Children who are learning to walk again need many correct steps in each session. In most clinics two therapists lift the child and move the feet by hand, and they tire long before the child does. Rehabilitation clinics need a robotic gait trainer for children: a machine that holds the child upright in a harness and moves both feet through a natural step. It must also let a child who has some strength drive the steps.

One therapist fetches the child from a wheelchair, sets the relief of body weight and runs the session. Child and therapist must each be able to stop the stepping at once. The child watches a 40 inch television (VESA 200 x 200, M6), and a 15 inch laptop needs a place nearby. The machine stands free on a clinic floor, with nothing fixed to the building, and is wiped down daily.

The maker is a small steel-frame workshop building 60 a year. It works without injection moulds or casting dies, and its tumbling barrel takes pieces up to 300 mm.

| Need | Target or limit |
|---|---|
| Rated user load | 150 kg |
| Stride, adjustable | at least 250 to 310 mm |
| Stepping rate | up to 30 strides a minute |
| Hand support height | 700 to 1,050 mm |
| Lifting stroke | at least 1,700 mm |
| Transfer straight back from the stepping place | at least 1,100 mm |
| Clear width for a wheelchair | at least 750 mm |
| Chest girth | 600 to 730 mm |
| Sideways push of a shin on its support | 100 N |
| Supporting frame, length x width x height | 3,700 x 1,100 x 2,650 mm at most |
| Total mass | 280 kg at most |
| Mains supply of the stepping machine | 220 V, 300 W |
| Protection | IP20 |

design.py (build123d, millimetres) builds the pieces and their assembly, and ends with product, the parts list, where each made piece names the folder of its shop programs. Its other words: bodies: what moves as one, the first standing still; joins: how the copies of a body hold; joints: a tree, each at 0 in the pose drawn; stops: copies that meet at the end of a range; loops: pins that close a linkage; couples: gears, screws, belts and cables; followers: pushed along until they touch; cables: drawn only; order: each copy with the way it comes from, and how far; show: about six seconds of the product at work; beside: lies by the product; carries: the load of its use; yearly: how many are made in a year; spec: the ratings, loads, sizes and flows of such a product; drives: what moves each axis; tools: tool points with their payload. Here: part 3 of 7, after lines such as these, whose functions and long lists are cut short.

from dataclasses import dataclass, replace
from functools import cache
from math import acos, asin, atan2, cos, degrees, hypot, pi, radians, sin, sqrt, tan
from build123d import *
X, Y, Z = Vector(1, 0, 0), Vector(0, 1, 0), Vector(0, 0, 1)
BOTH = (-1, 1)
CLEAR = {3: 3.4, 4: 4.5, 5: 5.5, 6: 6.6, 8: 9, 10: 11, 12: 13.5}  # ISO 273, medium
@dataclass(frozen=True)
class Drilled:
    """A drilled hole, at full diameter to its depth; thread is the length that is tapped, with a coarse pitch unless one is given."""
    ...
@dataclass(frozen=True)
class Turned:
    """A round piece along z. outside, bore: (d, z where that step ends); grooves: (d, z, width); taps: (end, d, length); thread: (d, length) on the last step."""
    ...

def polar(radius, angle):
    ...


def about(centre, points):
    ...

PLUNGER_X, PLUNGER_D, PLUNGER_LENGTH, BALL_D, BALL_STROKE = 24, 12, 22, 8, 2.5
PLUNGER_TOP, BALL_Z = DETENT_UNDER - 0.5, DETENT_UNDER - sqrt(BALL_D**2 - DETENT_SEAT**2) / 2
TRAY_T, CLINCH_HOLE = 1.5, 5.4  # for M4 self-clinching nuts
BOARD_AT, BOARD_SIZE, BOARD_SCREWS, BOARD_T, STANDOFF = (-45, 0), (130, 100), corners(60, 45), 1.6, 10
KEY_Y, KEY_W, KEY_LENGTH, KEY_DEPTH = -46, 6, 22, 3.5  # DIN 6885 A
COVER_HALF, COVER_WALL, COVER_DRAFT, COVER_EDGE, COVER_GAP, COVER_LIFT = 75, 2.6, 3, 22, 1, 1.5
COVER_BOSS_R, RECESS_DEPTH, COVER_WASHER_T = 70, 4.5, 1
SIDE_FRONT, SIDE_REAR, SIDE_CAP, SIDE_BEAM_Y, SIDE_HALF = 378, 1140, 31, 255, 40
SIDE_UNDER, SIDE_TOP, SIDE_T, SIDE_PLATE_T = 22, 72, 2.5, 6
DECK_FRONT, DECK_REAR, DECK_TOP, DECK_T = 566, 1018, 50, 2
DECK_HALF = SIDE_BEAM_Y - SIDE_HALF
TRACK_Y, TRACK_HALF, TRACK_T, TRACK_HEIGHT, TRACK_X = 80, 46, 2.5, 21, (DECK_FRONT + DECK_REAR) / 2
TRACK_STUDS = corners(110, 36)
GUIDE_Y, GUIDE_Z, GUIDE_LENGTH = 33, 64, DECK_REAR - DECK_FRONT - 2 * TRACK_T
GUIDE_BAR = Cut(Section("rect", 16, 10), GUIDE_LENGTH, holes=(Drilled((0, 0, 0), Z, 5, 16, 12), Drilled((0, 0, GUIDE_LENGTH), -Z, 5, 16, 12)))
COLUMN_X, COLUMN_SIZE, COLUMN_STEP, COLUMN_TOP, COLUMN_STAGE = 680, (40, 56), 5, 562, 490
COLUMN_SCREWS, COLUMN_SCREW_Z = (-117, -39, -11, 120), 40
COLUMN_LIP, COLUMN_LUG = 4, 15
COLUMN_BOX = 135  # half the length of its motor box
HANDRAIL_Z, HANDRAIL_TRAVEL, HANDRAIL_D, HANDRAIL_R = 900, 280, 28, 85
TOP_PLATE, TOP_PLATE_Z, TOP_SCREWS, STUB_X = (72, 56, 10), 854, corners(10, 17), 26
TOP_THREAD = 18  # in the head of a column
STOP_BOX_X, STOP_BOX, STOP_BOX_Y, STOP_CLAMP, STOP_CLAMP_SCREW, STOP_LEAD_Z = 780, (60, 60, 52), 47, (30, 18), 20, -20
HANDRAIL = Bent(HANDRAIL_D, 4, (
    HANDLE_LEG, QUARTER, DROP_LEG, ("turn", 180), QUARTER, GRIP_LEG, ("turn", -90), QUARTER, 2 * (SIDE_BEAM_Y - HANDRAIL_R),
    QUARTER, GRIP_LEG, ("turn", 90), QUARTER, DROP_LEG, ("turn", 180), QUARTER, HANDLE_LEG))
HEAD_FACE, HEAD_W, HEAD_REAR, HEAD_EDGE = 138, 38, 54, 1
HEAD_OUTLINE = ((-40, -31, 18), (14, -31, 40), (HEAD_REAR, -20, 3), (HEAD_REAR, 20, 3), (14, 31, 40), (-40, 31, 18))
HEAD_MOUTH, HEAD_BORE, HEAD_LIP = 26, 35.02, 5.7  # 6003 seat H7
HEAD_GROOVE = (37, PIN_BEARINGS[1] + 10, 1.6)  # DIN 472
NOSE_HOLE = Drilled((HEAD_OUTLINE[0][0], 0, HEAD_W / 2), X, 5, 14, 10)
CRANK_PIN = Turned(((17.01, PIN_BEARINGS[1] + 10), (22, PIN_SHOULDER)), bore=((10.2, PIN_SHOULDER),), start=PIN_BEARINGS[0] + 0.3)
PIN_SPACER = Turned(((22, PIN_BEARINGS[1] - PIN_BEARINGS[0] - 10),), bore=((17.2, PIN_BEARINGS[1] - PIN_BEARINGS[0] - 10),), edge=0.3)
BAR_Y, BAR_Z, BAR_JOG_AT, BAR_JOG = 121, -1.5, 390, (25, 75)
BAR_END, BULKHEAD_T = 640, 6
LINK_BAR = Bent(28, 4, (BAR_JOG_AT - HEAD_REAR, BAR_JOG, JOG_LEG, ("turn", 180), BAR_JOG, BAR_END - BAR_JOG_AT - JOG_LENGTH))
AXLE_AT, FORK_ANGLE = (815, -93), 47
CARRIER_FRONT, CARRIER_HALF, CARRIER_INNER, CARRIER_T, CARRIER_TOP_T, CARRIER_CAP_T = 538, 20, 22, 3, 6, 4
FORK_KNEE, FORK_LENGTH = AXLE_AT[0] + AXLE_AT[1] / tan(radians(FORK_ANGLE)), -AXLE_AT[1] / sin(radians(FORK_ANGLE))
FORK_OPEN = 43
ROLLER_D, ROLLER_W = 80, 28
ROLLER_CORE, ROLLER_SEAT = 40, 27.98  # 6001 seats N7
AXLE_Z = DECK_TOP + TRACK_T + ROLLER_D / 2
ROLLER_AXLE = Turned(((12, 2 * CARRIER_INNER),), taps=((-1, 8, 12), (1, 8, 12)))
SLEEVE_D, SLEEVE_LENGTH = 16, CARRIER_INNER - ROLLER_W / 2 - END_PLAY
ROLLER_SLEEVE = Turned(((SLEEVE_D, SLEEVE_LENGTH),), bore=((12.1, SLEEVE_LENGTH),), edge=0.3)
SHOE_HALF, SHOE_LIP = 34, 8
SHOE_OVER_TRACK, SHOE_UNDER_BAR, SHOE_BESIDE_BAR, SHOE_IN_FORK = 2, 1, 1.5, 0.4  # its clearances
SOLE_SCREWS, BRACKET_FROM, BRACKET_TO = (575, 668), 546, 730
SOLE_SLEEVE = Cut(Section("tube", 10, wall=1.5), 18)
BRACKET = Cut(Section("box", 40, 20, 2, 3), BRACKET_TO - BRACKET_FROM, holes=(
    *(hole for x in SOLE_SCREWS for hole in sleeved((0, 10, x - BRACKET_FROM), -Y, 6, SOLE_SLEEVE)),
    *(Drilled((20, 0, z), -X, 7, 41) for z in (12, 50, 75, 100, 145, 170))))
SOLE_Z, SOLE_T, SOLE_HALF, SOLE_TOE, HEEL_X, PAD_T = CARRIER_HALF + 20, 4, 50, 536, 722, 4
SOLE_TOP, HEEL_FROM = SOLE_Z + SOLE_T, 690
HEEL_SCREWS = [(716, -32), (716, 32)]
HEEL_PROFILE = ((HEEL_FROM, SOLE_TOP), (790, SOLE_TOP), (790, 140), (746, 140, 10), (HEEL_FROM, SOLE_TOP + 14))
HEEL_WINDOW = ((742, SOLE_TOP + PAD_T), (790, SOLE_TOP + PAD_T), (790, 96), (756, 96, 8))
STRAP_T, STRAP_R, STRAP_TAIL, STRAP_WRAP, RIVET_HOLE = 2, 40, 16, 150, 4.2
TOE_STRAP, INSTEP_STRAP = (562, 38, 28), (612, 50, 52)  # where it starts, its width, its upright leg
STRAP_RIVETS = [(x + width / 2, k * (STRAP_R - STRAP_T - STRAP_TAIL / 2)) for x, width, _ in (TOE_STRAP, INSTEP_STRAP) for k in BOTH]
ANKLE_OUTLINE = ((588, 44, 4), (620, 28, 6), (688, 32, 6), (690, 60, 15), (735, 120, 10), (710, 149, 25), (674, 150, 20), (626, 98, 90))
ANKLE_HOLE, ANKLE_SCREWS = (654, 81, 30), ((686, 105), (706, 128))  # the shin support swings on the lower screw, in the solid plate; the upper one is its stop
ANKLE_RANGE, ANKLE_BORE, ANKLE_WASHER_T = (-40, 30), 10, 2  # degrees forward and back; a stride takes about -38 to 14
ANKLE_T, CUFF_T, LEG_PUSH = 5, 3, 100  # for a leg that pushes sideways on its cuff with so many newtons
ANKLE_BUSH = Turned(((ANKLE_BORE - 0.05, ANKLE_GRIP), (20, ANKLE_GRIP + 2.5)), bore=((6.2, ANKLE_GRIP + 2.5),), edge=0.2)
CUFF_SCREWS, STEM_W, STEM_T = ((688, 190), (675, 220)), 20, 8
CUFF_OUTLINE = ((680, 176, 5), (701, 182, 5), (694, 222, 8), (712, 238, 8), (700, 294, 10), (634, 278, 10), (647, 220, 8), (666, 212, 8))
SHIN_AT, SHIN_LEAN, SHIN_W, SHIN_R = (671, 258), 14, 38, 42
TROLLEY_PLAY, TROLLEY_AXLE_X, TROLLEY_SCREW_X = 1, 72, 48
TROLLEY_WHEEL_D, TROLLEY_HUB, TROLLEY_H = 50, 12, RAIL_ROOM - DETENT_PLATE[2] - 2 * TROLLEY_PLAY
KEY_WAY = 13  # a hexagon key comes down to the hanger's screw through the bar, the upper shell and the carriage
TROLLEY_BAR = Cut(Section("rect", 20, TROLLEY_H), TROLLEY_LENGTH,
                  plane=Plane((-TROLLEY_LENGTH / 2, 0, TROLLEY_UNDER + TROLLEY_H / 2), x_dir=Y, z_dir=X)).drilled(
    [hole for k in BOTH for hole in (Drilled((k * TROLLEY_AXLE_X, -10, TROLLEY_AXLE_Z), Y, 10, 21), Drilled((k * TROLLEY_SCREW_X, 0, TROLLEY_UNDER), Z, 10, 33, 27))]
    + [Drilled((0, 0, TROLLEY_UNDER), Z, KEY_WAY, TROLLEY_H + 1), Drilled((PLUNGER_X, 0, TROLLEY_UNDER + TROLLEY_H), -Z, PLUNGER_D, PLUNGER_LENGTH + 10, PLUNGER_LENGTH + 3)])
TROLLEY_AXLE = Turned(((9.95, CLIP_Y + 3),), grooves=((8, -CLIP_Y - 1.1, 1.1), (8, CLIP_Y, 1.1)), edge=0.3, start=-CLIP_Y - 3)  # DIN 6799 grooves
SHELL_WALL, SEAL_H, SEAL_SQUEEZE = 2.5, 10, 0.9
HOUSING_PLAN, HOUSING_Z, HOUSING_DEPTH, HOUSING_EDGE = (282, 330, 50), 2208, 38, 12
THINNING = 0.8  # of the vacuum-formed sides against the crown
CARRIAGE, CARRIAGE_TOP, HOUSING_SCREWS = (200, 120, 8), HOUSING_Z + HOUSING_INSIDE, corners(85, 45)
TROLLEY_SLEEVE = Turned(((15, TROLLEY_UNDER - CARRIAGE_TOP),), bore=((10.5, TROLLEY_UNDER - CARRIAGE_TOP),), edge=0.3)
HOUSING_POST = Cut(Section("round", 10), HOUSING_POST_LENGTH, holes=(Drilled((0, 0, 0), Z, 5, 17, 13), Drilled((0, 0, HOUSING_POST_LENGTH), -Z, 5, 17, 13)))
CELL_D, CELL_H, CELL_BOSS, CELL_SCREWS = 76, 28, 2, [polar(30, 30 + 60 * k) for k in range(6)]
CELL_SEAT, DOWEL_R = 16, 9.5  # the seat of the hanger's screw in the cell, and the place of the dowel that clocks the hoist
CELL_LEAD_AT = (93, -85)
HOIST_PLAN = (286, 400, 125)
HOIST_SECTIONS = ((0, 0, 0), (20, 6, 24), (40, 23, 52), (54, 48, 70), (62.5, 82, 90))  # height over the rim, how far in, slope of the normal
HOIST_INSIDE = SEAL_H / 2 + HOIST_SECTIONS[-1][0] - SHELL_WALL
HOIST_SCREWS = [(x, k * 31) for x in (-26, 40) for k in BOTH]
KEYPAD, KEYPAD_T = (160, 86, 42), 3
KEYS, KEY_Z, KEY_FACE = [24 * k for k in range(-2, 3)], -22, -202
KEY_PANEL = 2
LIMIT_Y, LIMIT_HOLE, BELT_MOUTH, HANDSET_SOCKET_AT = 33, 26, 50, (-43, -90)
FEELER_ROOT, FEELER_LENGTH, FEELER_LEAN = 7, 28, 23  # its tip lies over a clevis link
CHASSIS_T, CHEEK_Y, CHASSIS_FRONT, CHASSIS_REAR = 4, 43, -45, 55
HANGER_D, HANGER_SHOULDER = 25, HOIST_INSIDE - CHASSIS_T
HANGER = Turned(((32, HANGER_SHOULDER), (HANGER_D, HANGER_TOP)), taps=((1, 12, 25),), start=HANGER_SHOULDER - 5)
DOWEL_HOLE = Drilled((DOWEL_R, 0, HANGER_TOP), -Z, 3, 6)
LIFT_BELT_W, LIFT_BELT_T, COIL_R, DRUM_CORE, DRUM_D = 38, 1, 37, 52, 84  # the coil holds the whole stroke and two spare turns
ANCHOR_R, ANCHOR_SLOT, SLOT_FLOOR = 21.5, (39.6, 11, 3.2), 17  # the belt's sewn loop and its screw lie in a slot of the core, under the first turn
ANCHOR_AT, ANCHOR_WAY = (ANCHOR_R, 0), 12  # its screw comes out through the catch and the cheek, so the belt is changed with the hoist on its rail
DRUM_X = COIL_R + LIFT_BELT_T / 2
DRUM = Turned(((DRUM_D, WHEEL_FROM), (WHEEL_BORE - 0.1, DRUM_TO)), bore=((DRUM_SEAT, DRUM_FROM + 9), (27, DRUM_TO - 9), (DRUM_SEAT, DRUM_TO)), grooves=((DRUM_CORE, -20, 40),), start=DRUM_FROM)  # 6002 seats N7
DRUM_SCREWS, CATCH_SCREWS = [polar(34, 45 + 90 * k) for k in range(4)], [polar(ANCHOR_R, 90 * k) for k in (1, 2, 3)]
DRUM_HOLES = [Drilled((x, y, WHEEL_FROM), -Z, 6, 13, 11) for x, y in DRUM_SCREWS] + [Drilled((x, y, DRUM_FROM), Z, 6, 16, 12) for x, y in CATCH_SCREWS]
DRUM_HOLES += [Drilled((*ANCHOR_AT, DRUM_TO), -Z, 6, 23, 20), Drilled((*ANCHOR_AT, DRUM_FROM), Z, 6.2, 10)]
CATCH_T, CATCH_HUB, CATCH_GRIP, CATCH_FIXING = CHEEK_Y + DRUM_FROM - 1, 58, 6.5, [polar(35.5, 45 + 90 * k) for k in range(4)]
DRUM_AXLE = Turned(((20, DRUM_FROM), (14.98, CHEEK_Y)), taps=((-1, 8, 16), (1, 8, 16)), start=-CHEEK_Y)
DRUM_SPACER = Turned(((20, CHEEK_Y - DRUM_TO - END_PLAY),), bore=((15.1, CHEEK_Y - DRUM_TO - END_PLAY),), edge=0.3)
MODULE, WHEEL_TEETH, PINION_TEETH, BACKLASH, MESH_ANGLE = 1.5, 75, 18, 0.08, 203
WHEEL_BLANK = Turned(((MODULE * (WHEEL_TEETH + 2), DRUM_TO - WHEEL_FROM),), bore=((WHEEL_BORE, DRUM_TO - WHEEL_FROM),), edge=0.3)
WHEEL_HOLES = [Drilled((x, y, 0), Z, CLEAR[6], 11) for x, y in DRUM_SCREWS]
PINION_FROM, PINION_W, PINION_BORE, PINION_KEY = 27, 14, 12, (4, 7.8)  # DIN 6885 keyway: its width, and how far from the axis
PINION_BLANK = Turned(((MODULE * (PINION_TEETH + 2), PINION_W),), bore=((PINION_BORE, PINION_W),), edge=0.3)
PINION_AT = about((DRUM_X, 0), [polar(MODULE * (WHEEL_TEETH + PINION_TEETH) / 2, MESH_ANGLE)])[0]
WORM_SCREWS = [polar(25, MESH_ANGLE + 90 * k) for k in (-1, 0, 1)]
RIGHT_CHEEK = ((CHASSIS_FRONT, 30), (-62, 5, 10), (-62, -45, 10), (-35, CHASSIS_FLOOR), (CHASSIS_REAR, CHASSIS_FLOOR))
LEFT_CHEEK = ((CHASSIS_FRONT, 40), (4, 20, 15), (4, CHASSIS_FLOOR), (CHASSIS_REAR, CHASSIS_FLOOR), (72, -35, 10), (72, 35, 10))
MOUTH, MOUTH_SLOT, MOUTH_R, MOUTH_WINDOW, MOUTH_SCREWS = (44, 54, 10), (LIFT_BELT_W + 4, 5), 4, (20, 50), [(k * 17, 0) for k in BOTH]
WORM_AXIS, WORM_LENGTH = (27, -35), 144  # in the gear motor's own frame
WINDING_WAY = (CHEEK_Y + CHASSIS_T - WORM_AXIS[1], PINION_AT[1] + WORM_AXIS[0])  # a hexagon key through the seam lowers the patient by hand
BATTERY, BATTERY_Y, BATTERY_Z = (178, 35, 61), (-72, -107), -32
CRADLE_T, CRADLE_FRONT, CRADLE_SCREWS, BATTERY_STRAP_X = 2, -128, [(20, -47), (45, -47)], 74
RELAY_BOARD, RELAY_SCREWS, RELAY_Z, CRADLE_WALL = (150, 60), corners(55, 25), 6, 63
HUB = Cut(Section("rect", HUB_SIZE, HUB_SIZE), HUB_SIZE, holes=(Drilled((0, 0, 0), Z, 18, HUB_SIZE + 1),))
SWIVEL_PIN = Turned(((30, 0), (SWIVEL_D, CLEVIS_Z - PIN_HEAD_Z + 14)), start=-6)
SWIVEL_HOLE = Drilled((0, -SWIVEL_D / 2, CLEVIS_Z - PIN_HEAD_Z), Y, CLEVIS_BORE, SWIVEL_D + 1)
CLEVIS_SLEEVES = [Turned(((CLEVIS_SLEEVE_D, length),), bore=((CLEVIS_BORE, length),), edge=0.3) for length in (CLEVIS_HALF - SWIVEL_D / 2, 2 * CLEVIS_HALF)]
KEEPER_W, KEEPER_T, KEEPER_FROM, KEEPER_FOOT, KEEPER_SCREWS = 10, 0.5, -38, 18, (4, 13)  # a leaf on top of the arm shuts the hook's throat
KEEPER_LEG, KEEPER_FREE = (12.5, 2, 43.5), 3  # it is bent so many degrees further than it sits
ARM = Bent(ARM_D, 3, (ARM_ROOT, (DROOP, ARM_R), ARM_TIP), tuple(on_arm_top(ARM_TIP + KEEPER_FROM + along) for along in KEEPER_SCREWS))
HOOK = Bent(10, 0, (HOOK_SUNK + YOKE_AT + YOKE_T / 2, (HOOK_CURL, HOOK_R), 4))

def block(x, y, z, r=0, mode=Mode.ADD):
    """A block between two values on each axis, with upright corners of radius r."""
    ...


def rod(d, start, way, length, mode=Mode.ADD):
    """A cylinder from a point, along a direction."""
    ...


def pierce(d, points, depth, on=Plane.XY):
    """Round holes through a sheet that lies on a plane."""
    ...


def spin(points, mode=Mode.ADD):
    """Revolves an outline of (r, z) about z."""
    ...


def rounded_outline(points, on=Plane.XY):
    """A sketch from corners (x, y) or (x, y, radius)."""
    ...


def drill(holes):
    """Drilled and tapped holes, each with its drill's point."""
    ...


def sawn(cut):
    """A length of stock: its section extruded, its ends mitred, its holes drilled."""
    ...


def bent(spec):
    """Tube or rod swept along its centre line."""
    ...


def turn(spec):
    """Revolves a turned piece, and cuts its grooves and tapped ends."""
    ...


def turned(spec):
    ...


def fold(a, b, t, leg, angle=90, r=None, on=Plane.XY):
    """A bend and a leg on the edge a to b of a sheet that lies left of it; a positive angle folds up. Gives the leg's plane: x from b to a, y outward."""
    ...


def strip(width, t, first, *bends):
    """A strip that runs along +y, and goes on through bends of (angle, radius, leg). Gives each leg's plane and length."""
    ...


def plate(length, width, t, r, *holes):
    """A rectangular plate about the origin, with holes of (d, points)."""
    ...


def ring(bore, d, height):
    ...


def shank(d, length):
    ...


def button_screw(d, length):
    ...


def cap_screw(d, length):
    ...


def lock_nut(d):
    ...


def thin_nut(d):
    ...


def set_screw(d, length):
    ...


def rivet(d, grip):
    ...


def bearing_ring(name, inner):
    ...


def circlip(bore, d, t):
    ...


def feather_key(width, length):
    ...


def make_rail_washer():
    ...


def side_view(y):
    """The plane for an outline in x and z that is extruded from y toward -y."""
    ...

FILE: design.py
def make_side_beam_cap():
    inner = SIDE_HALF - SIDE_T - 0.4
    with BuildPart() as cap:
        block((0, SIDE_CAP), (-SIDE_HALF, SIDE_HALF), (SIDE_UNDER, SIDE_TOP))
        fillet(cap.edges().filter_by(Axis.Y).group_by(Axis.X)[-1].sort_by(Axis.Z)[-1], 24)
        fillet([e for e in cap.edges() if abs(e.center().Y) > SIDE_HALF - 1 and e.center().X > 1 and e.center().Z > SIDE_UNDER + 1], 2 * SIDE_T)
        with BuildSketch(Plane.YZ):
            with Locations((0, (SIDE_UNDER + SIDE_TOP - SIDE_T - 0.2) / 2)):
                RectangleRounded(2 * inner, SIDE_TOP - SIDE_T - 0.2 - SIDE_UNDER, 3)
        extrude(amount=-20)
        block((-20, SIDE_CAP - 12), (3 - inner, inner - 3), (SIDE_UNDER + 3, SIDE_TOP - 8), mode=Mode.SUBTRACT)
    return cap.part


def make_deck():
    return plate(DECK_REAR - DECK_FRONT, 2 * DECK_HALF, DECK_T, 2, (CLEAR[5] + 0.5, [p for k in BOTH for p in about((0, k * TRACK_Y), TRACK_STUDS)]))


def make_track():
    flat = (DECK_REAR - DECK_FRONT) / 2 - 2 * TRACK_T
    with BuildPart() as track:
        block((-flat, flat), (-TRACK_HALF, TRACK_HALF), (0, TRACK_T))
        for k in BOTH:
            fold((k * flat, -k * TRACK_HALF), (k * flat, k * TRACK_HALF), TRACK_T, TRACK_HEIGHT - 2 * TRACK_T)
        for k in BOTH:
            rod(CLEAR[5], (-flat - 10, k * GUIDE_Y, GUIDE_Z - DECK_TOP), X, 2 * flat + 20, Mode.SUBTRACT)
        pierce(5, TRACK_STUDS, TRACK_T)
    return track.part


COLUMN = "three-stage lifting column 560 stroke: linear actuator with 24 V motor, worm, lead screw, limit switches and Hall encoder, 800 N, with four cores wired through to its head"


def column_tube(stage, z0, z1, floor=0, roof=0):
    w, h = ((size - stage * COLUMN_STEP) / 2 for size in COLUMN_SIZE)
    wall = COLUMN_STEP / 2 - 0.15
    block((-w, w), (-h, h), (z0, z1), 6 - stage)
    block((wall - w, w - wall), (wall - h, h - wall), (z0 + floor, z1 - roof), 4.5 - stage, Mode.SUBTRACT)
    if stage:  # its stop lug
        block((-5, 5), (-h - 1.5, 1 - h), (z0, z0 + COLUMN_LUG))
    if stage < 2:  # the groove for the next stage's lug
        start = z1 + COLUMN_LIP * (stage + 1) - COLUMN_STAGE
        block((-5.5, 5.5), (0.8 - h, 0), (start, start + HANDRAIL_TRAVEL + COLUMN_LUG), mode=Mode.SUBTRACT)


def make_column_outer():
    half, top = SIDE_HALF - SIDE_T, SIDE_TOP - SIDE_T
    with BuildPart() as column:
        extrude(rounded_outline(((-half + 1, 27), (half - 1, 27), (half - 1, top, 4), (-half + 1, top, 4)), Plane.YZ), COLUMN_BOX, both=True)
        column_tube(0, top, COLUMN_TOP, floor=1)
        for x in COLUMN_SCREWS:
            for k in BOTH:
                rod(14, (x, k * half, COLUMN_SCREW_Z), Y * -k, 2)
                rod(6, (x, k * half, COLUMN_SCREW_Z), Y * -k, 12, Mode.SUBTRACT)
    return column.part


def make_column_middle():
    with BuildPart() as column:
        column_tube(1, -COLUMN_STAGE, 0)
    return column.part


def make_column_inner():
    with BuildPart() as column:
        column_tube(2, -COLUMN_STAGE, 0, roof=TOP_THREAD + 2)
        pierce(6, TOP_SCREWS, -TOP_THREAD)
    return column.part


def make_column_plate():
    return plate(*TOP_PLATE, 6, (CLEAR[6], TOP_SCREWS), (CLEAR[8], [(k * STUB_X, 0) for k in BOTH]), (10, [(0, 0)]))


STOP_STATION = "control box for one 22 mm button, with a split clamp for a 28 mm tube"
STOP_SHANK = 22
STOP_CLAMP_HOLES = [(0, k * STOP_CLAMP_SCREW) for k in BOTH]


def clamp_half(way):
    """Half of a split clamp on a tube that runs along x."""
    (w, deep), h = STOP_CLAMP, STOP_BOX[2] / 2
    block((-w / 2, w / 2), (way, way * deep), (-h, h), 2)
    rod(HANDRAIL_D, X * -w, X, 2 * w, Mode.SUBTRACT)


def make_stop_box():
    w, length, h = (size / 2 for size in STOP_BOX)
    with BuildPart() as box:
        clamp_half(1)
        block((-w, w), (STOP_BOX_Y - length, STOP_BOX_Y + length), (-h, h), 6)
        pierce(4, STOP_CLAMP_HOLES, -14, Plane.XZ)
        rod(22, (0, STOP_BOX_Y, h), -Z, STOP_BOX[2] - 3, Mode.SUBTRACT)
        rod(4.5, (0, STOP_BOX_Y, STOP_LEAD_Z), -X, w, Mode.SUBTRACT)
    return box.part


def make_stop_box_clamp():
    with BuildPart() as clamp:
        clamp_half(-1)
        pierce(CLEAR[4], STOP_CLAMP_HOLES, STOP_CLAMP[1], Plane.XZ)
    return clamp.part


def make_stop_box_button():
    with BuildPart() as button:
        spin([(0, -STOP_SHANK), (10, -STOP_SHANK), (10, -12), (11, -12), (11, 0), (15, 0), (15, 6), *mushroom(8, 18)])
    return button.part


def make_stop_box_screw():
    return button_screw(4, 30)


def round_plug(tube):
    r, inner = tube.d / 2, tube.d / 2 - tube.wall + 0.3
    with BuildPart() as plug:
        spin([(0, 4), (r - 3, 4), (r, 1.5), (r, 0), (inner, 0), (inner, -10), (inner - 1, -12), (inner - 3, -12), (inner - 3, 0), (0, 0)])
    return plug.part


def make_handle_plug():
    return round_plug(HANDRAIL)


# ---------------------------------------------------------------- Pieces: links and footplates


def make_link_head():
    with BuildPart() as head:
        extrude(rounded_outline(HEAD_OUTLINE), HEAD_W)
        chamfer(head.edges().group_by(Axis.Z)[0] + head.edges().group_by(Axis.Z)[-1], HEAD_EDGE)
        d, z, width = HEAD_GROOVE
        r = HEAD_BORE / 2
        spin([(0, 0), (HEAD_MOUTH / 2, 0), (HEAD_MOUTH / 2, HEAD_LIP), (r, HEAD_LIP), (r, HEAD_W - 0.5), (r + 0.5, HEAD_W), (0, HEAD_W)], Mode.SUBTRACT)
        rod(d, Z * z, Z, width, Mode.SUBTRACT)
        drill([NOSE_HOLE])
    return head.part


def make_nose_screw():
    return button_screw(5, 8)


def make_crank_pin():
    return turned(CRANK_PIN)


def make_pin_spacer():
    return turned(PIN_SPACER)


def make_link_bar():
    return bent(LINK_BAR)


def make_roller_axle():
    return turned(ROLLER_AXLE)


def make_roller_sleeve():
    return turned(ROLLER_SLEEVE)


def make_foot_bracket():
    return sawn(BRACKET)


def make_sole_sleeve():
    return sawn(SOLE_SLEEVE)


def make_carrier_side():
    h, shift = CARRIER_HALF, CARRIER_HALF * tan(radians(FORK_ANGLE / 2))
    axle, across = Vector(AXLE_AT), Vector(polar(h, 90 - FORK_ANGLE))
    outline = ((CARRIER_FRONT, h), (FORK_KNEE + shift, h, 2 * CARRIER_TOP_T), tuple(axle + across)[:2], tuple(axle - across)[:2], (FORK_KNEE - shift, -h, CARRIER_T), (CARRIER_FRONT, -h))
    with BuildPart() as side:
        with BuildSketch():
            add(rounded_outline(outline))
            with Locations(axle):
                Circle(h)
        extrude(amount=CARRIER_T)
        pierce(8.4, [AXLE_AT], CARRIER_T)
    return side.part


def carrier_strip(t, under):
    """The top or bottom of a carrier's box; under is the height of its underside."""
    half_turn = tan(radians(FORK_ANGLE / 2))
    first = FORK_KNEE + (under - t) * half_turn - CARRIER_FRONT - CARRIER_CAP_T
    strip(2 * CARRIER_INNER, t, first, (-FORK_ANGLE, t, FORK_LENGTH + (under - t) * half_turn - FORK_OPEN))


def make_carrier_top():
    with BuildPart() as top:
        carrier_strip(CARRIER_TOP_T, CARRIER_HALF - CARRIER_TOP_T)
        pierce(6, [(CARRIER_INNER, x - CARRIER_FRONT - CARRIER_CAP_T) for x in SOLE_SCREWS], CARRIER_TOP_T)
    return top.part


def make_carrier_bottom():
    with BuildPart() as bottom:
        carrier_strip(CARRIER_T, -CARRIER_HALF)
    return bottom.part


def make_carrier_cap():
    return plate(2 * CARRIER_INNER, 2 * CARRIER_HALF, CARRIER_CAP_T, 0, (LINK_BAR.d + 0.3, [(0, BAR_Z)]))


def make_carrier_bulkhead():
    return plate(2 * CARRIER_INNER, 2 * CARRIER_HALF - CARRIER_T - CARRIER_TOP_T, BULKHEAD_T, 0)


ROLLER = "polyurethane roller 80 x 28 on an aluminium core, for two 6001 bearings"


def make_roller():
    r, w, core = ROLLER_D / 2, ROLLER_W / 2, ROLLER_CORE / 2
    with BuildPart() as tyre:
        spin([(core, -w), (r - 3, -w), (r, 3 - w), (r, w - 3), (r - 3, w), (core, w)])
    return tyre.part


def make_roller_core():
    w = ROLLER_W / 2
    return turned(Turned(((ROLLER_CORE, w),), bore=((ROLLER_SEAT, 8 - w), (24, w - 8), (ROLLER_SEAT, w)), edge=0.3, start=-w))


def make_tail_shoe():
    """Hangs on the roller's axle, steers it between the guide bars, and hooks under them against lifting."""
    floor, between = SHOE_OVER_TRACK - ROLLER_D / 2, GUIDE_Y - GUIDE_BAR.section.w / 2 - SHOE_BESIDE_BAR
    under, gap = GUIDE_Z - GUIDE_BAR.section.h / 2 - AXLE_Z - SHOE_UNDER_BAR, ROLLER_W / 2 + 1
    cheek = ((-SHOE_HALF, floor), (SHOE_HALF, floor), (SHOE_HALF, floor + 9), (12, floor + 20), (12, 12, 11), (-12, 12, 11), (-12, floor + 20), (-SHOE_HALF, floor + 9))
    with BuildPart() as shoe:
        block((-SHOE_HALF, SHOE_HALF), (-between - SHOE_LIP, between + SHOE_LIP), (floor, under), 3)
        block((-SHOE_HALF, SHOE_HALF), (-between, between), (floor, floor + 9), 3)
        extrude(rounded_outline(cheek, Plane.XZ), CARRIER_INNER - SHOE_IN_FORK, both=True)
        rod(ROLLER_D + 4, Y * -gap, Y, 2 * gap, Mode.SUBTRACT)
        block((-22, 22), (-gap, gap), (floor, 0), mode=Mode.SUBTRACT)
        rod(SLEEVE_D + 0.5, Y * -GUIDE_Y, Y, 2 * GUIDE_Y, Mode.SUBTRACT)
    return shoe.part


def sole_outline(x0, half):
    return rounded_outline(((x0, -half, 20 * (x0 == SOLE_TOE)), (HEEL_X + half, -half, half - 0.5), (HEEL_X + half, half, half - 0.5), (x0, half, 20 * (x0 == SOLE_TOE))))


def make_sole():
    with BuildPart() as sole:
        extrude(sole_outline(SOLE_TOE, SOLE_HALF), SOLE_T)
        pierce(CLEAR[6], [(x, 0) for x in SOLE_SCREWS], SOLE_T)
        pierce(CLEAR[5], HEEL_SCREWS, SOLE_T)
        pierce(RIVET_HOLE, STRAP_RIVETS, SOLE_T)
        for x, width, _ in (TOE_STRAP, INSTEP_STRAP):
            for k in BOTH:
                block((x - 1.5, x + width + 1.5), (k * (STRAP_R - STRAP_T), k * (STRAP_R + 3)), (0, SOLE_T), 1, Mode.SUBTRACT)
    return sole.part


def make_sole_pad():
    with BuildPart() as pad:
        block((SOLE_TOE + 2, HEEL_FROM - 1), (1 - STRAP_R, STRAP_R - 1), (0, PAD_T), 10)
        pierce(13, [(x, 0) for x in SOLE_SCREWS], PAD_T)
        pierce(8, STRAP_RIVETS, PAD_T)
    return pad.part


def make_heel_cup():
    with BuildPart() as cup:
        extrude(Pos(0, 0, SOLE_TOP) * sole_outline(HEEL_FROM, SOLE_HALF - 0.5), 100)
        extrude(Pos(0, 0, SOLE_TOP + PAD_T) * sole_outline(HEEL_FROM - 1, SOLE_HALF - 5), 100, mode=Mode.SUBTRACT)
        extrude(rounded_outline(HEEL_PROFILE, Plane.XZ), SOLE_HALF + 1, both=True, mode=Mode.INTERSECT)
        extrude(rounded_outline(HEEL_WINDOW, Plane.XZ), SOLE_HALF + 1, both=True, mode=Mode.SUBTRACT)
        pierce(CLEAR[5], HEEL_SCREWS, PAD_T, Plane.XY.offset(SOLE_TOP))
    return cup.part


def foot_strap(width, leg, over):
    """One half of a hook-and-loop strap, riveted under the sole through its slot; the tab is pulled over the other half."""
    with BuildPart() as strap:
        strip(width, STRAP_T, STRAP_TAIL, (90, STRAP_T, leg), (STRAP_WRAP, STRAP_R + (over - 0.5) * STRAP_T, 0))
        pierce(RIVET_HOLE, [(width / 2, STRAP_TAIL / 2)], STRAP_T)
    return strap.part


def make_toe_strap():
    return foot_strap(*TOE_STRAP[1:], over=False)


def make_toe_tab():
    return foot_strap(*TOE_STRAP[1:], over=True)


def make_instep_strap():
    return foot_strap(*INSTEP_STRAP[1:], over=False)


def make_instep_tab():
    return foot_strap(*INSTEP_STRAP[1:], over=True)


def make_shin_strap():
    # Its hook-and-loop ends are drawn shut
    with BuildPart() as strap:
        strip(SHIN_W, STRAP_T, 24, (180, SHIN_R, 24), (180, SHIN_R - 1.2, 6))
        pierce(RIVET_HOLE, [(SHIN_W / 2, 12)], STRAP_T)
    return strap.part


def make_ankle_plate():
    pivot, stop = map(Vector, ANKLE_SCREWS)
    swing = (ANKLE_RANGE[0], sum(ANKLE_RANGE) / 2, ANKLE_RANGE[1])
    with BuildPart() as ankle:
        extrude(rounded_outline(ANKLE_OUTLINE), ANKLE_T)
        pierce(ANKLE_HOLE[2], [ANKLE_HOLE[:2]], ANKLE_T)
        pierce(ANKLE_BORE, [pivot], ANKLE_T)
        with BuildSketch():
            SlotArc(Edge.make_three_point_arc(*[pivot + (stop - pivot).rotate(Axis.Z, -angle) for angle in swing]), ANKLE_BORE + 0.4)
        extrude(amount=ANKLE_T, mode=Mode.SUBTRACT)
    return ankle.part


def make_ankle_bush():
    return turned(ANKLE_BUSH)


def make_ankle_washer():
    return ring(10.5, 20, ANKLE_WASHER_T)


def make_shin_stem():
    with BuildPart() as stem:
        with BuildSketch():
            with BuildLine():
                Polyline(*ANKLE_SCREWS, *CUFF_SCREWS)
                offset(amount=STEM_W / 2)
            make_face()
        extrude(amount=STEM_T)
        pierce(6, ANKLE_SCREWS, STEM_T)
        pierce(5, CUFF_SCREWS, STEM_T)
    return stem.part

def make_shin_cuff():
    with BuildPart() as cuff:
        extrude(rounded_outline(CUFF_OUTLINE), CUFF_T)
        pierce(CLEAR[5], CUFF_SCREWS, CUFF_T)
        pierce(RIVET_HOLE, [SHIN_AT], CUFF_T)
        with BuildSketch():
            with Locations(Location(SHIN_AT, SHIN_LEAN)):
                with GridLocations(40, 0, 2, 1):
                    SlotOverall(SHIN_W + 4, 5, rotation=90)
        extrude(amount=CUFF_T, mode=Mode.SUBTRACT)
    return cuff.part


def make_shaft_bearing_inner():
    return bearing_ring("6205", inner=True)


def make_shaft_bearing_outer():
    return bearing_ring("6205", inner=False)


def make_pin_bearing_inner():
    return bearing_ring("6003", inner=True)


def make_pin_bearing_outer():
    return bearing_ring("6003", inner=False)


def make_roller_bearing_inner():
    return bearing_ring("6001", inner=True)


def make_roller_bearing_outer():
    return bearing_ring("6001", inner=False)


def make_cartridge_circlip():
    return circlip(47, 55, 2)


def make_pulley_circlip():
    return circlip(21, 28, 1.2)


def make_head_circlip():
    return circlip(30, 37, 1.5)


def make_cover_washer():
    return ring(5, 10, COVER_WASHER_T)


def make_pulley_key():
    return feather_key(KEY_W, KEY_LENGTH)


def make_board_standoff():
    return ring(3, 4.2, STANDOFF)


def make_tray_nut():
    return turned(Turned(((CLINCH_HOLE, 0), (7.9, 2)), bore=((4, 2),), edge=0.1, start=-0.9))


def make_track_stud():
    return turned(Turned(((5, 16),)))


def make_earth_stud():
    return turned(Turned(((5, 12),)))


def make_strap_rivet():
    return rivet(4, SOLE_T + STRAP_T)


def make_cuff_rivet():
    return rivet(4, CUFF_T + STRAP_T)


def make_stepper_foot_nut():
    return thin_nut(8)


def make_earth_nut():
    return lock_nut(5)


def make_track_nut():
    return lock_nut(5)


def make_guide_screw():
    return button_screw(5, 12)


def make_tray_screw():
    return button_screw(4, 8)


def make_unit_screw():
    return button_screw(4, 8)


def make_board_screw():
    return button_screw(3, 6)


def make_wheel_bolt():
    return button_screw(8, 35)


def make_wheel_nut():
    return lock_nut(8)


def make_cartridge_screw():
    return cap_screw(6, 16)


def make_gearbox_screw():
    return button_screw(5, 16)


def make_hub_screw():
    return set_screw(5, 5)


def make_motor_screw():
    return cap_screw(4, 16)


def make_pulley_screw():
    return button_screw(5, 12)


def make_index_flag():
    return cap_screw(5, 10)


def make_sensor_nut():
    return thin_nut(8)


def make_end_screw():
    return button_screw(8, 16)


def make_cover_screw():
    return button_screw(5, 12)


def make_base_screw():
    return button_screw(4, 6)


def make_elbow_bolt():
    return button_screw(6, 16)


def make_elbow_nut():
    return lock_nut(6)


def make_elbow_screw():
    return button_screw(6, 12)


def make_column_screw():
    return button_screw(6, 12)


def make_column_plate_screw():
    return button_screw(6, 25)


def make_handrail_screw():
    return button_screw(8, 20)


def make_pin_nut():
    return thin_nut(10)


def make_pin_washer():
    return make_rail_washer()


def make_pin_screw():
    return button_screw(10, 55)


def make_axle_screw():
    return button_screw(8, 12)


def make_sole_screw():
    return button_screw(6, 30)


def make_heel_screw():
    return button_screw(5, 16)


def make_heel_nut():
    return lock_nut(5)


def make_shin_screw():
    return button_screw(5, 10)


def make_ankle_screw():
    return button_screw(6, 16)


# ---------------------------------------------------------------- Pieces: trolley and weighing housing


def make_trolley_bar():
    return sawn(TROLLEY_BAR)


def make_trolley_axle():
    return turned(TROLLEY_AXLE)


def make_trolley_sleeve():
    return turned(TROLLEY_SLEEVE)


def make_housing_post():
    return sawn(HOUSING_POST)


PLUNGER = "ball spring plunger M12 x 22 with thread lock, hardened 8 mm ball, 2.5 stroke, 66 to 139 N"
BALL_OUT = PLUNGER_TOP + BALL_STROKE - BALL_D / 2 - BALL_Z  # how much further the ball comes out once it is off the plate


def make_plunger_body():
    # Its spring is left out
    r, bore, mouth = PLUNGER_D / 2, BALL_D / 2 + 0.05, sqrt(BALL_STROKE * (BALL_D - BALL_STROKE))
    with BuildPart() as body:
        spin([(0, -BALL_D), (bore, -BALL_D), (bore, -0.6), (mouth, 0), (r - 1, 0), (r, -1), *shank(PLUNGER_D, PLUNGER_LENGTH)])
    return body.part


def make_plunger_ball():
    with BuildPart() as ball:
        Sphere(BALL_D / 2)
    return ball.part


TROLLEY_WHEEL = "polyamide track wheel 50 x 10 on a ball bearing, bore 10, 120 kg"


def make_trolley_wheel():
    r = TROLLEY_WHEEL_D / 2
    with BuildPart() as wheel:
        spin([(9.1, 1), (r - 1, 1), (r, 2), (r, TROLLEY_HUB - 2), (r - 1, TROLLEY_HUB - 1), (9.1, TROLLEY_HUB - 1)])
    return wheel.part


def make_trolley_hub():
    with BuildPart() as hub:
        spin([(5, 0), (11, 0), (11, 0.9), (9, 0.9), (9, TROLLEY_HUB - 0.9), (11, TROLLEY_HUB - 0.9), (11, TROLLEY_HUB), (5, TROLLEY_HUB)])
    return hub.part


def make_carriage():
    return plate(*CARRIAGE, 10, (CLEAR[10], [(k * TROLLEY_SCREW_X, 0) for k in BOTH]), (CLEAR[5], HOUSING_SCREWS), (6, CELL_SCREWS), (KEY_WAY, [(0, 0)]))


def make_load_cell():
    r, boss = CELL_D / 2, CELL_H + CELL_BOSS
    with BuildPart() as cell:
        spin([(22, 0), (r, 0), (r, CELL_H), (22, CELL_H), (22, CELL_H - 5), (13, CELL_H - 5), (13, boss), (6.5, boss), (6.5, CELL_SEAT), (9.5, CELL_SEAT), (9.5, 2), (22, 2)])
        rod(3.1, (-DOWEL_R, 0, boss), -Z, 5, Mode.SUBTRACT)
        pierce(CLEAR[6], CELL_SCREWS, CELL_H)
    return cell.part


def plan_sketch(plan, inset, z=0):
    """A rounded rectangle, so far inside a plan of (length, width, radius)."""
    with BuildSketch(Plane.XY.offset(z)) as section:
        RectangleRounded(plan[0] - 2 * inset, plan[1] - 2 * inset, plan[2] - inset)
    return section.sketch


def housing_body(inset):
    with BuildPart() as body:
        extrude(plan_sketch(HOUSING_PLAN, inset * THINNING), HOUSING_DEPTH - inset, taper=COVER_DRAFT)
        fillet(body.faces().sort_by(Axis.Z)[-1].edges(), HOUSING_EDGE - inset)
    return body.part


def shell_of(body, holes):
    with BuildPart() as shell:
        add(body(0))
        add(body(SHELL_WALL), mode=Mode.SUBTRACT)
        drill(holes)
    return shell.part


def through_top(height, *holes, depth=SHELL_WALL + 2):
    return [Drilled((x, y, height), -Z, d, depth) for d, points in holes for x, y in points]


HOUSING_TOP_HOLES = through_top(HOUSING_DEPTH, (CLEAR[5], HOUSING_SCREWS), (16, [(k * TROLLEY_SCREW_X, 0) for k in BOTH]), (KEY_WAY, [(0, 0)]))
HOUSING_UNDER_HOLES = through_top(HOUSING_DEPTH, (CLEAR[5], HOUSING_SCREWS), (28, [(0, 0)]), (8, [(-CELL_LEAD_AT[0], CELL_LEAD_AT[1])]))


def make_housing_top():
    return shell_of(housing_body, HOUSING_TOP_HOLES)


def make_housing_bottom():
    return shell_of(housing_body, HOUSING_UNDER_HOLES)


def seal_band(plan):
    extrude(plan_sketch(plan, -1.5), SEAL_H / 2 + SEAL_SQUEEZE, both=True)
    extrude(plan_sketch(plan, 3.5), SEAL_H, both=True, mode=Mode.SUBTRACT)


def make_housing_seal():
    with BuildPart() as seal:
        seal_band(HOUSING_PLAN)
    return seal.part


# ---------------------------------------------------------------- Pieces: hoist


@cache
def hoist_body(inset):
    """The solid inside one shell's skin, or so far under it."""
    with BuildPart() as body:
        loft([plan_sketch(HOIST_PLAN, step + inset * cos(radians(slope)), z - inset * sin(radians(slope))) for z, step, slope in HOIST_SECTIONS])
    return body.part


HOIST_CROWN = HOIST_SECTIONS[-1][0]
HOIST_TOP_HOLES = through_top(HOIST_CROWN, (CLEAR[4], HOIST_SCREWS), (26, [(0, 0)])) + through_top(HOIST_CROWN, (14, [CELL_LEAD_AT]), depth=18)
HOIST_UNDER_HOLES = through_top(
    HOIST_CROWN, (CLEAR[4], [(-x, y) for x, y in HOIST_SCREWS]), (LIMIT_HOLE, [(0, -LIMIT_Y), (0, LIMIT_Y)]), (BELT_MOUTH, [(0, 0)]), (10.2, [(-HANDSET_SOCKET_AT[0], HANDSET_SOCKET_AT[1])]))
HOIST_UNDER_HOLES += [Drilled((x, -HOIST_PLAN[1] / 2, -KEY_Z - SEAL_H / 2), Y, 17, 18) for x in KEYS]


def make_hoist_top():
    return shell_of(hoist_body, HOIST_TOP_HOLES)


def make_hoist_bottom():
    return shell_of(hoist_body, HOIST_UNDER_HOLES)


def make_hoist_seal():
    with BuildPart() as seal:
        seal_band(HOIST_PLAN)
        rod(7.5, (0, *WINDING_WAY), X, HOIST_PLAN[0], Mode.SUBTRACT)
    return seal.part


def whole_hoist(inset):
    """Both shells' solids and the seam between them."""
    with BuildPart() as whole:
        extrude(plan_sketch(HOIST_PLAN, inset), SEAL_H / 2, both=True)
        add([Rot(0, angle, 0) * Pos(0, 0, SEAL_H / 2) * hoist_body(inset) for angle in (0, 180)])
    return whole.part


def keypad_half(way):
    """Half of an oval bezel that follows the hoist's nose; each shell carries one, and the seal runs between them."""
    with BuildPart() as bezel:
        with BuildSketch(Plane.XZ):
            RectangleRounded(*KEYPAD)
        extrude(amount=HOIST_PLAN[1])
        add(whole_hoist(-KEYPAD_T), mode=Mode.INTERSECT)
        for x in KEYS:
            rod(20, (x, KEY_FACE, KEY_Z), Y, 18)
        add(whole_hoist(-0.05), mode=Mode.SUBTRACT)
        pierce(12.4, [(x, KEY_Z) for x in KEYS], HOIST_PLAN[1], Plane.XZ)
        pierce(16, [(x, KEY_Z) for x in KEYS], -KEY_FACE - KEY_PANEL, Plane.XZ)
        split(bisect_by=Plane(Z * way * (SEAL_H / 2 + SEAL_SQUEEZE + 0.3), z_dir=Z * way))
    return bezel.part


def make_keypad():
    return keypad_half(-1)


def make_keypad_top():
    return keypad_half(1)


def push_key():
    with BuildPart() as key:
        spin([(0, -28), (6, -28), (6, 0), (8.5, 0), (8.5, 2), (6, 2.5), (6, 4), (0, 4.5)])
    return key.part


def make_hoist_key():
    return push_key()


def make_lowering_key():
    return push_key()


def make_hoist_stop_key():
    return push_key()


def make_key_ring():
    return ring(12, 15, 2.5)


def make_chassis():
    flat, under = CHEEK_Y - CHASSIS_T, HOIST_INSIDE - CHASSIS_T
    top, left, root = Plane.XY.offset(under), side_view(-CHEEK_Y), under - CHASSIS_T
    with BuildPart() as chassis:
        block((CHASSIS_FRONT, CHASSIS_REAR), (-flat, CHEEK_Y), (under, HOIST_INSIDE))
        fold((CHASSIS_FRONT, -flat), (CHASSIS_REAR, -flat), CHASSIS_T, 0, -90, on=top)
        extrude(rounded_outline(((CHASSIS_REAR, root), (CHASSIS_FRONT, root), *LEFT_CHEEK), left), CHASSIS_T)
        pierce(8.2, [(DRUM_X, 0)], CHASSIS_T, left)
        pierce(4, CRADLE_SCREWS, CHASSIS_T, left)
        pierce(CLEAR[5], about((DRUM_X, 0), CATCH_FIXING), CHASSIS_T, left)
        pierce(ANCHOR_WAY, about((DRUM_X, 0), [polar(ANCHOR_R, MESH_ANGLE)]), CHASSIS_T, left)
        pierce(HANGER_D + 0.2, [(0, 0)], CHASSIS_T, top)
        pierce(4, HOIST_SCREWS, CHASSIS_T, top)
    return chassis.part


def make_motor_cheek():
    with BuildPart() as cheek:
        extrude(rounded_outline(((CHASSIS_REAR, HOIST_INSIDE - 1), (CHASSIS_FRONT, HOIST_INSIDE - 1), *RIGHT_CHEEK)), CHASSIS_T)
        pierce(8.2, [(DRUM_X, 0)], CHASSIS_T)
        pierce(20.2, [PINION_AT], CHASSIS_T)
        pierce(CLEAR[6], about(PINION_AT, WORM_SCREWS), CHASSIS_T)
    return cheek.part


def make_belt_guide():
    with BuildPart() as guide:
        block((-35, CHASSIS_REAR), (-CHEEK_Y - CHASSIS_T, CHEEK_Y + CHASSIS_T), (0, CHASSIS_T), 3)
        with BuildSketch():
            RectangleRounded(*MOUTH_WINDOW, 4)
        extrude(amount=CHASSIS_T, mode=Mode.SUBTRACT)
        pierce(CLEAR[4], MOUTH_SCREWS, CHASSIS_T)
        pierce(4, HOIST_SCREWS, CHASSIS_T)
        pierce(8, [(0, -LIMIT_Y), (0, LIMIT_Y)], CHASSIS_T)
    return guide.part


def make_belt_mouth():
    """The belt runs over its rounded lips, and touches no steel."""
    with BuildPart() as mouth:
        with BuildSketch():
            RectangleRounded(*MOUTH[:2], 3)
            SlotOverall(*MOUTH_SLOT, rotation=90, mode=Mode.SUBTRACT)
        extrude(amount=MOUTH[2])
        fillet([edge for face in mouth.faces().filter_by(Axis.Z) for edge in face.inner_wires()[0].edges()], MOUTH_R)
        pierce(4, MOUTH_SCREWS, MOUTH[2])
    return mouth.part


def make_hanger():
    with BuildPart() as hanger:
        turn(HANGER)
        drill([DOWEL_HOLE])
    return hanger.part


def make_hanger_dowel():
    return turned(Turned(((3, 10),), edge=0.3))


def make_drum_axle():
    return turned(DRUM_AXLE)


def make_short_spacer():
    return turned(DRUM_SPACER)


def make_drum():
    with BuildPart() as drum:
        turn(DRUM)
        with BuildSketch(Plane(X * SLOT_FLOOR, x_dir=Z, z_dir=X)):
            RectangleRounded(*ANCHOR_SLOT)
        extrude(amount=DRUM_CORE, mode=Mode.SUBTRACT)
        drill(DRUM_HOLES)
    return drum.part


CATCH = "centrifugal safety catch for a hoist drum, 200 N m, locks at three times the lowering speed"


def make_catch_ring():
    # Its ratchet teeth, and the sprung pawls in its hub, are left out
    with BuildPart() as housing:
        add(ring(CATCH_HUB + 0.4, DRUM_D, CATCH_T))
        pierce(5, CATCH_FIXING, 10)
    return housing.part


def make_catch_hub():
    with BuildPart() as hub:
        add(ring(26, CATCH_HUB, CATCH_T))
        pierce(11, [ANCHOR_AT], CATCH_T)
        pierce(11, CATCH_SCREWS, CATCH_T - CATCH_GRIP)
        pierce(CLEAR[6], CATCH_SCREWS, CATCH_T)
    return hub.part


def tooth_gaps(teeth, width):
    """Cuts the gaps of a 20 degree involute gear, with a tooth on +x."""
    pitch_r, pressure = MODULE * teeth / 2, radians(20)
    base_r, root_r, tip_r = pitch_r * cos(pressure), pitch_r - 1.25 * MODULE, pitch_r + 1.25 * MODULE

    def flank(r, side):
        roll = acos(base_r / max(r, base_r))
        return polar(r, side * degrees((pi * MODULE + 2 * BACKLASH) / 4 / pitch_r + tan(roll) - roll - tan(pressure) + pressure))

    start_r = max(base_r, root_r + 0.4 * MODULE)
    with BuildSketch(mode=Mode.PRIVATE) as gap:
        with BuildLine():
            for side in BOTH:
                Spline([flank(start_r + (tip_r - start_r) * k / 4, side) for k in range(5)])
            Line(flank(tip_r, -1), flank(tip_r, 1))
            ThreePointArc(flank(start_r, -1), (root_r, 0), flank(start_r, 1))
        make_face()
    with BuildSketch() as gaps:
        with PolarLocations(0, teeth, start_angle=180 / teeth):
            add(gap.sketch)
    extrude(gaps.sketch, width, mode=Mode.SUBTRACT)


def make_drum_wheel():
    with BuildPart() as wheel:
        turn(WHEEL_BLANK)
        drill(WHEEL_HOLES)
        tooth_gaps(WHEEL_TEETH, WHEEL_BLANK.end)
    return wheel.part


def make_pinion():
    with BuildPart() as pinion:
        turn(PINION_BLANK)
        block((0, PINION_KEY[1]), (-PINION_KEY[0] / 2, PINION_KEY[0] / 2), (0, PINION_W), mode=Mode.SUBTRACT)
        tooth_gaps(PINION_TEETH, PINION_W)
    return pinion.part


def make_pinion_washer():
    return ring(CLEAR[5], 18, 2)


def make_belt_coil():
    with BuildPart() as coil:
        add(ring(DRUM_CORE, 2 * COIL_R, LIFT_BELT_W))
        rod(6 + 2 * LIFT_BELT_T, (*ANCHOR_AT, 0), Z, LIFT_BELT_W)
        block((ANCHOR_R, DRUM_CORE / 2 + LIFT_BELT_T), (-LIFT_BELT_T, LIFT_BELT_T), (0, LIFT_BELT_W))
        pierce(6, [ANCHOR_AT], LIFT_BELT_W)
    return coil.part


WINCH = "worm gear motor 24 V 150 W, 20 N m at 45 rpm, 30 N m peak, self-locking, with brake, Hall encoder and hand-winding socket"


def make_winch_motor():
    with BuildPart() as case:
        rod(68, Z * 0, -Z, 50)
        rod(20, Z * 0, Z, CHASSIS_T - 1)
        rod(30, (-38, *WORM_AXIS), X, 76)
        rod(58, (36, *WORM_AXIS), X, 96)
        rod(44, (WORM_LENGTH, *WORM_AXIS), -X, 12)
        with BuildSketch(Plane((WORM_LENGTH, *WORM_AXIS), z_dir=X)):  # a key pushed in here lifts the brake and turns the worm
            RegularPolygon(3, 6, major_radius=False)
        extrude(amount=-10, mode=Mode.SUBTRACT)
        rod(15.2, Z * CHASSIS_T, -Z, 38.2, Mode.SUBTRACT)
        pierce(6, WORM_SCREWS, -12)
    return case.part


def make_winch_shaft():
    tip = CHEEK_Y + CHASSIS_T - PINION_FROM - 0.5
    shoulder, r = tip + 0.5 - PINION_W, PINION_BORE / 2
    with BuildPart() as shaft:
        spin([(0, -34), (7.5, -34), (7.5, shoulder), (r, shoulder), (r, tip - 0.5), (r - 0.5, tip), (2.5, tip), (2.5, tip - 12), (0, tip - 12)])
        block((3.5, 7.5), (-2, 2), (shoulder + 1, tip - 1))  # its key, 4 x 4
    return shaft.part


def make_battery_cradle():
    """Comes down with both batteries and the board, once the lower shell and two screws are off."""
    t, half = CRADLE_T, BATTERY[0] / 2
    floor, back, front = Plane.XY.offset(BATTERY_Z - t), -CHEEK_Y - CHASSIS_T - 2 * t, CRADLE_FRONT + 2 * t
    with BuildPart() as cradle:
        block((-half, half), (front, back), (BATTERY_Z - t, BATTERY_Z))
        fold((CHASSIS_REAR, back), (10, back), t, 18, -90, on=floor)
        fold((-CRADLE_WALL, front), (CRADLE_WALL, front), t, RELAY_Z + RELAY_BOARD[1] / 2 + 2 - BATTERY_Z - t, on=floor)
        pierce(CLEAR[4], CRADLE_SCREWS, t, side_view(-CHEEK_Y - CHASSIS_T))
        pierce(4.2, about((0, RELAY_Z), RELAY_SCREWS), t, side_view(CRADLE_FRONT + t))
    return cradle.part


def make_battery():
    length, width, height = BATTERY
    with BuildPart() as battery:
        block((-length / 2, length / 2), (-width / 2, width / 2), (0, height), 2)
        for x in (-58, 58):
            block((x - 2.4, x + 2.4), (-0.4, 0.4), (height, height + 6))  # Faston 187
    return battery.part


def make_battery_strap():
    y0, y1 = CRADLE_FRONT + 2 * CRADLE_T, -CHEEK_Y - CHASSIS_T - 2 * CRADLE_T
    z0, z1 = BATTERY_Z - CRADLE_T, BATTERY_Z + BATTERY[2]
    inside = ((y0, z0), (y1, z0), (BATTERY_Y[0] + BATTERY[1] / 2, z1), (BATTERY_Y[1] - BATTERY[1] / 2, z1), (BATTERY_Y[1] - BATTERY[1] / 2, BATTERY_Z))
    with BuildPart() as strap:
        with BuildSketch(Plane.YZ):
            add(rounded_outline(inside))
            offset(amount=1.2)
            add(rounded_outline(inside), mode=Mode.SUBTRACT)
        extrude(amount=8, both=True)
    return strap.part


def make_hoist_board():
    return plate(*RELAY_BOARD, BOARD_T, 3, (3.2, RELAY_SCREWS))


def make_limit_switch():
    with BuildPart() as switch:
        rod(8, Z * -(FEELER_ROOT + 2), Z, FEELER_ROOT + 8)
        with BuildSketch(Plane(Pos(0, 0, -FEELER_ROOT) * Rot(90 - FEELER_LEAN, 0, 0))):
            with Locations((0, -FEELER_LENGTH / 2)):
                SlotOverall(FEELER_LENGTH, 14, rotation=90)
                SlotOverall(FEELER_LENGTH - 5, 9, rotation=90, mode=Mode.SUBTRACT)
        extrude(amount=1.25, both=True)
    return switch.part


def make_cell_grommet():
    with BuildPart() as rubber:
        spin([(1.3, -17), (6.5, -17), (8.1, -14), (8.1, 0), (10, 0), (10, 4), (8, 6), (1.3, 6)])
    return rubber.part


def make_handset_socket():
    with BuildPart() as socket:
        spin([(0, -12), (5, -12), (5, 0), (7.5, 0), (7.5, 14), (4, 32), (0, 32)])
    return socket.part


def make_drum_bearing_inner():
    return bearing_ring("6002", inner=True)


def make_drum_bearing_outer():
    return bearing_ring("6002", inner=False)


def make_shell_washer():
    return ring(4, 8, COVER_WASHER_T)


def make_socket_gasket():
    return ring(10, 15, COVER_WASHER_T)


def make_socket_ring():
    return ring(10, 14, 2.5)


def make_guide_bush():
    return ring(15.1, 17, 10)


def make_trolley_clip():
    return circlip(8, 16, 1)


def make_relay_standoff():
    return ring(3, 4.2, STANDOFF)


def make_trolley_screw():
    return cap_screw(10, 45)


def make_cell_screw():
    return cap_screw(6, 35)


def make_hanger_screw():
    return cap_screw(12, 35)


def make_housing_top_screw():
    return button_screw(5, 20)


def make_housing_screw():
    return button_screw(5, 12)


def make_shell_screw():
    return button_screw(4, 8)


def make_winch_screw():
    return button_screw(6, 12)


def make_pinion_screw():
    return button_screw(5, 12)


def make_drum_wheel_screw():
    return button_screw(6, 16)


def make_drum_axle_screw():
    return button_screw(8, 16)


def make_anchor_screw():
    return cap_screw(6, 60)


def make_catch_hub_screw():
    return cap_screw(6, 16)


def make_catch_ring_screw():
    return button_screw(5, 12)


def make_mouth_screw():
    return button_screw(4, 12)


def make_limit_nut():
    return thin_nut(8)


def make_cradle_screw():
    return button_screw(4, 6)


def make_relay_screw():
    return button_screw(3, 6)


# ---------------------------------------------------------------- Pieces: spreader and harness


def make_spreader_hub():
    return sawn(HUB)


def make_spreader_arm():
    return bent(ARM)


def make_hook():
    return bent(HOOK)


def make_hook_keeper():
    with BuildPart() as leaf:
        strip(KEEPER_W, KEEPER_T, KEEPER_FOOT, KEEPER_LEG)
        pierce(CLEAR[3], [(KEEPER_W / 2, y) for y in KEEPER_SCREWS], KEEPER_T)
    return leaf.part


def make_keeper_screw():
    return button_screw(3, 6)


def make_clevis_sleeve():
    return turned(CLEVIS_SLEEVES[0])


def make_belt_sleeve():
    return turned(CLEVIS_SLEEVES[1])


def make_swivel_pin():
    with BuildPart() as pin:
        turn(SWIVEL_PIN)
        drill([SWIVEL_HOLE])
    return pin.part
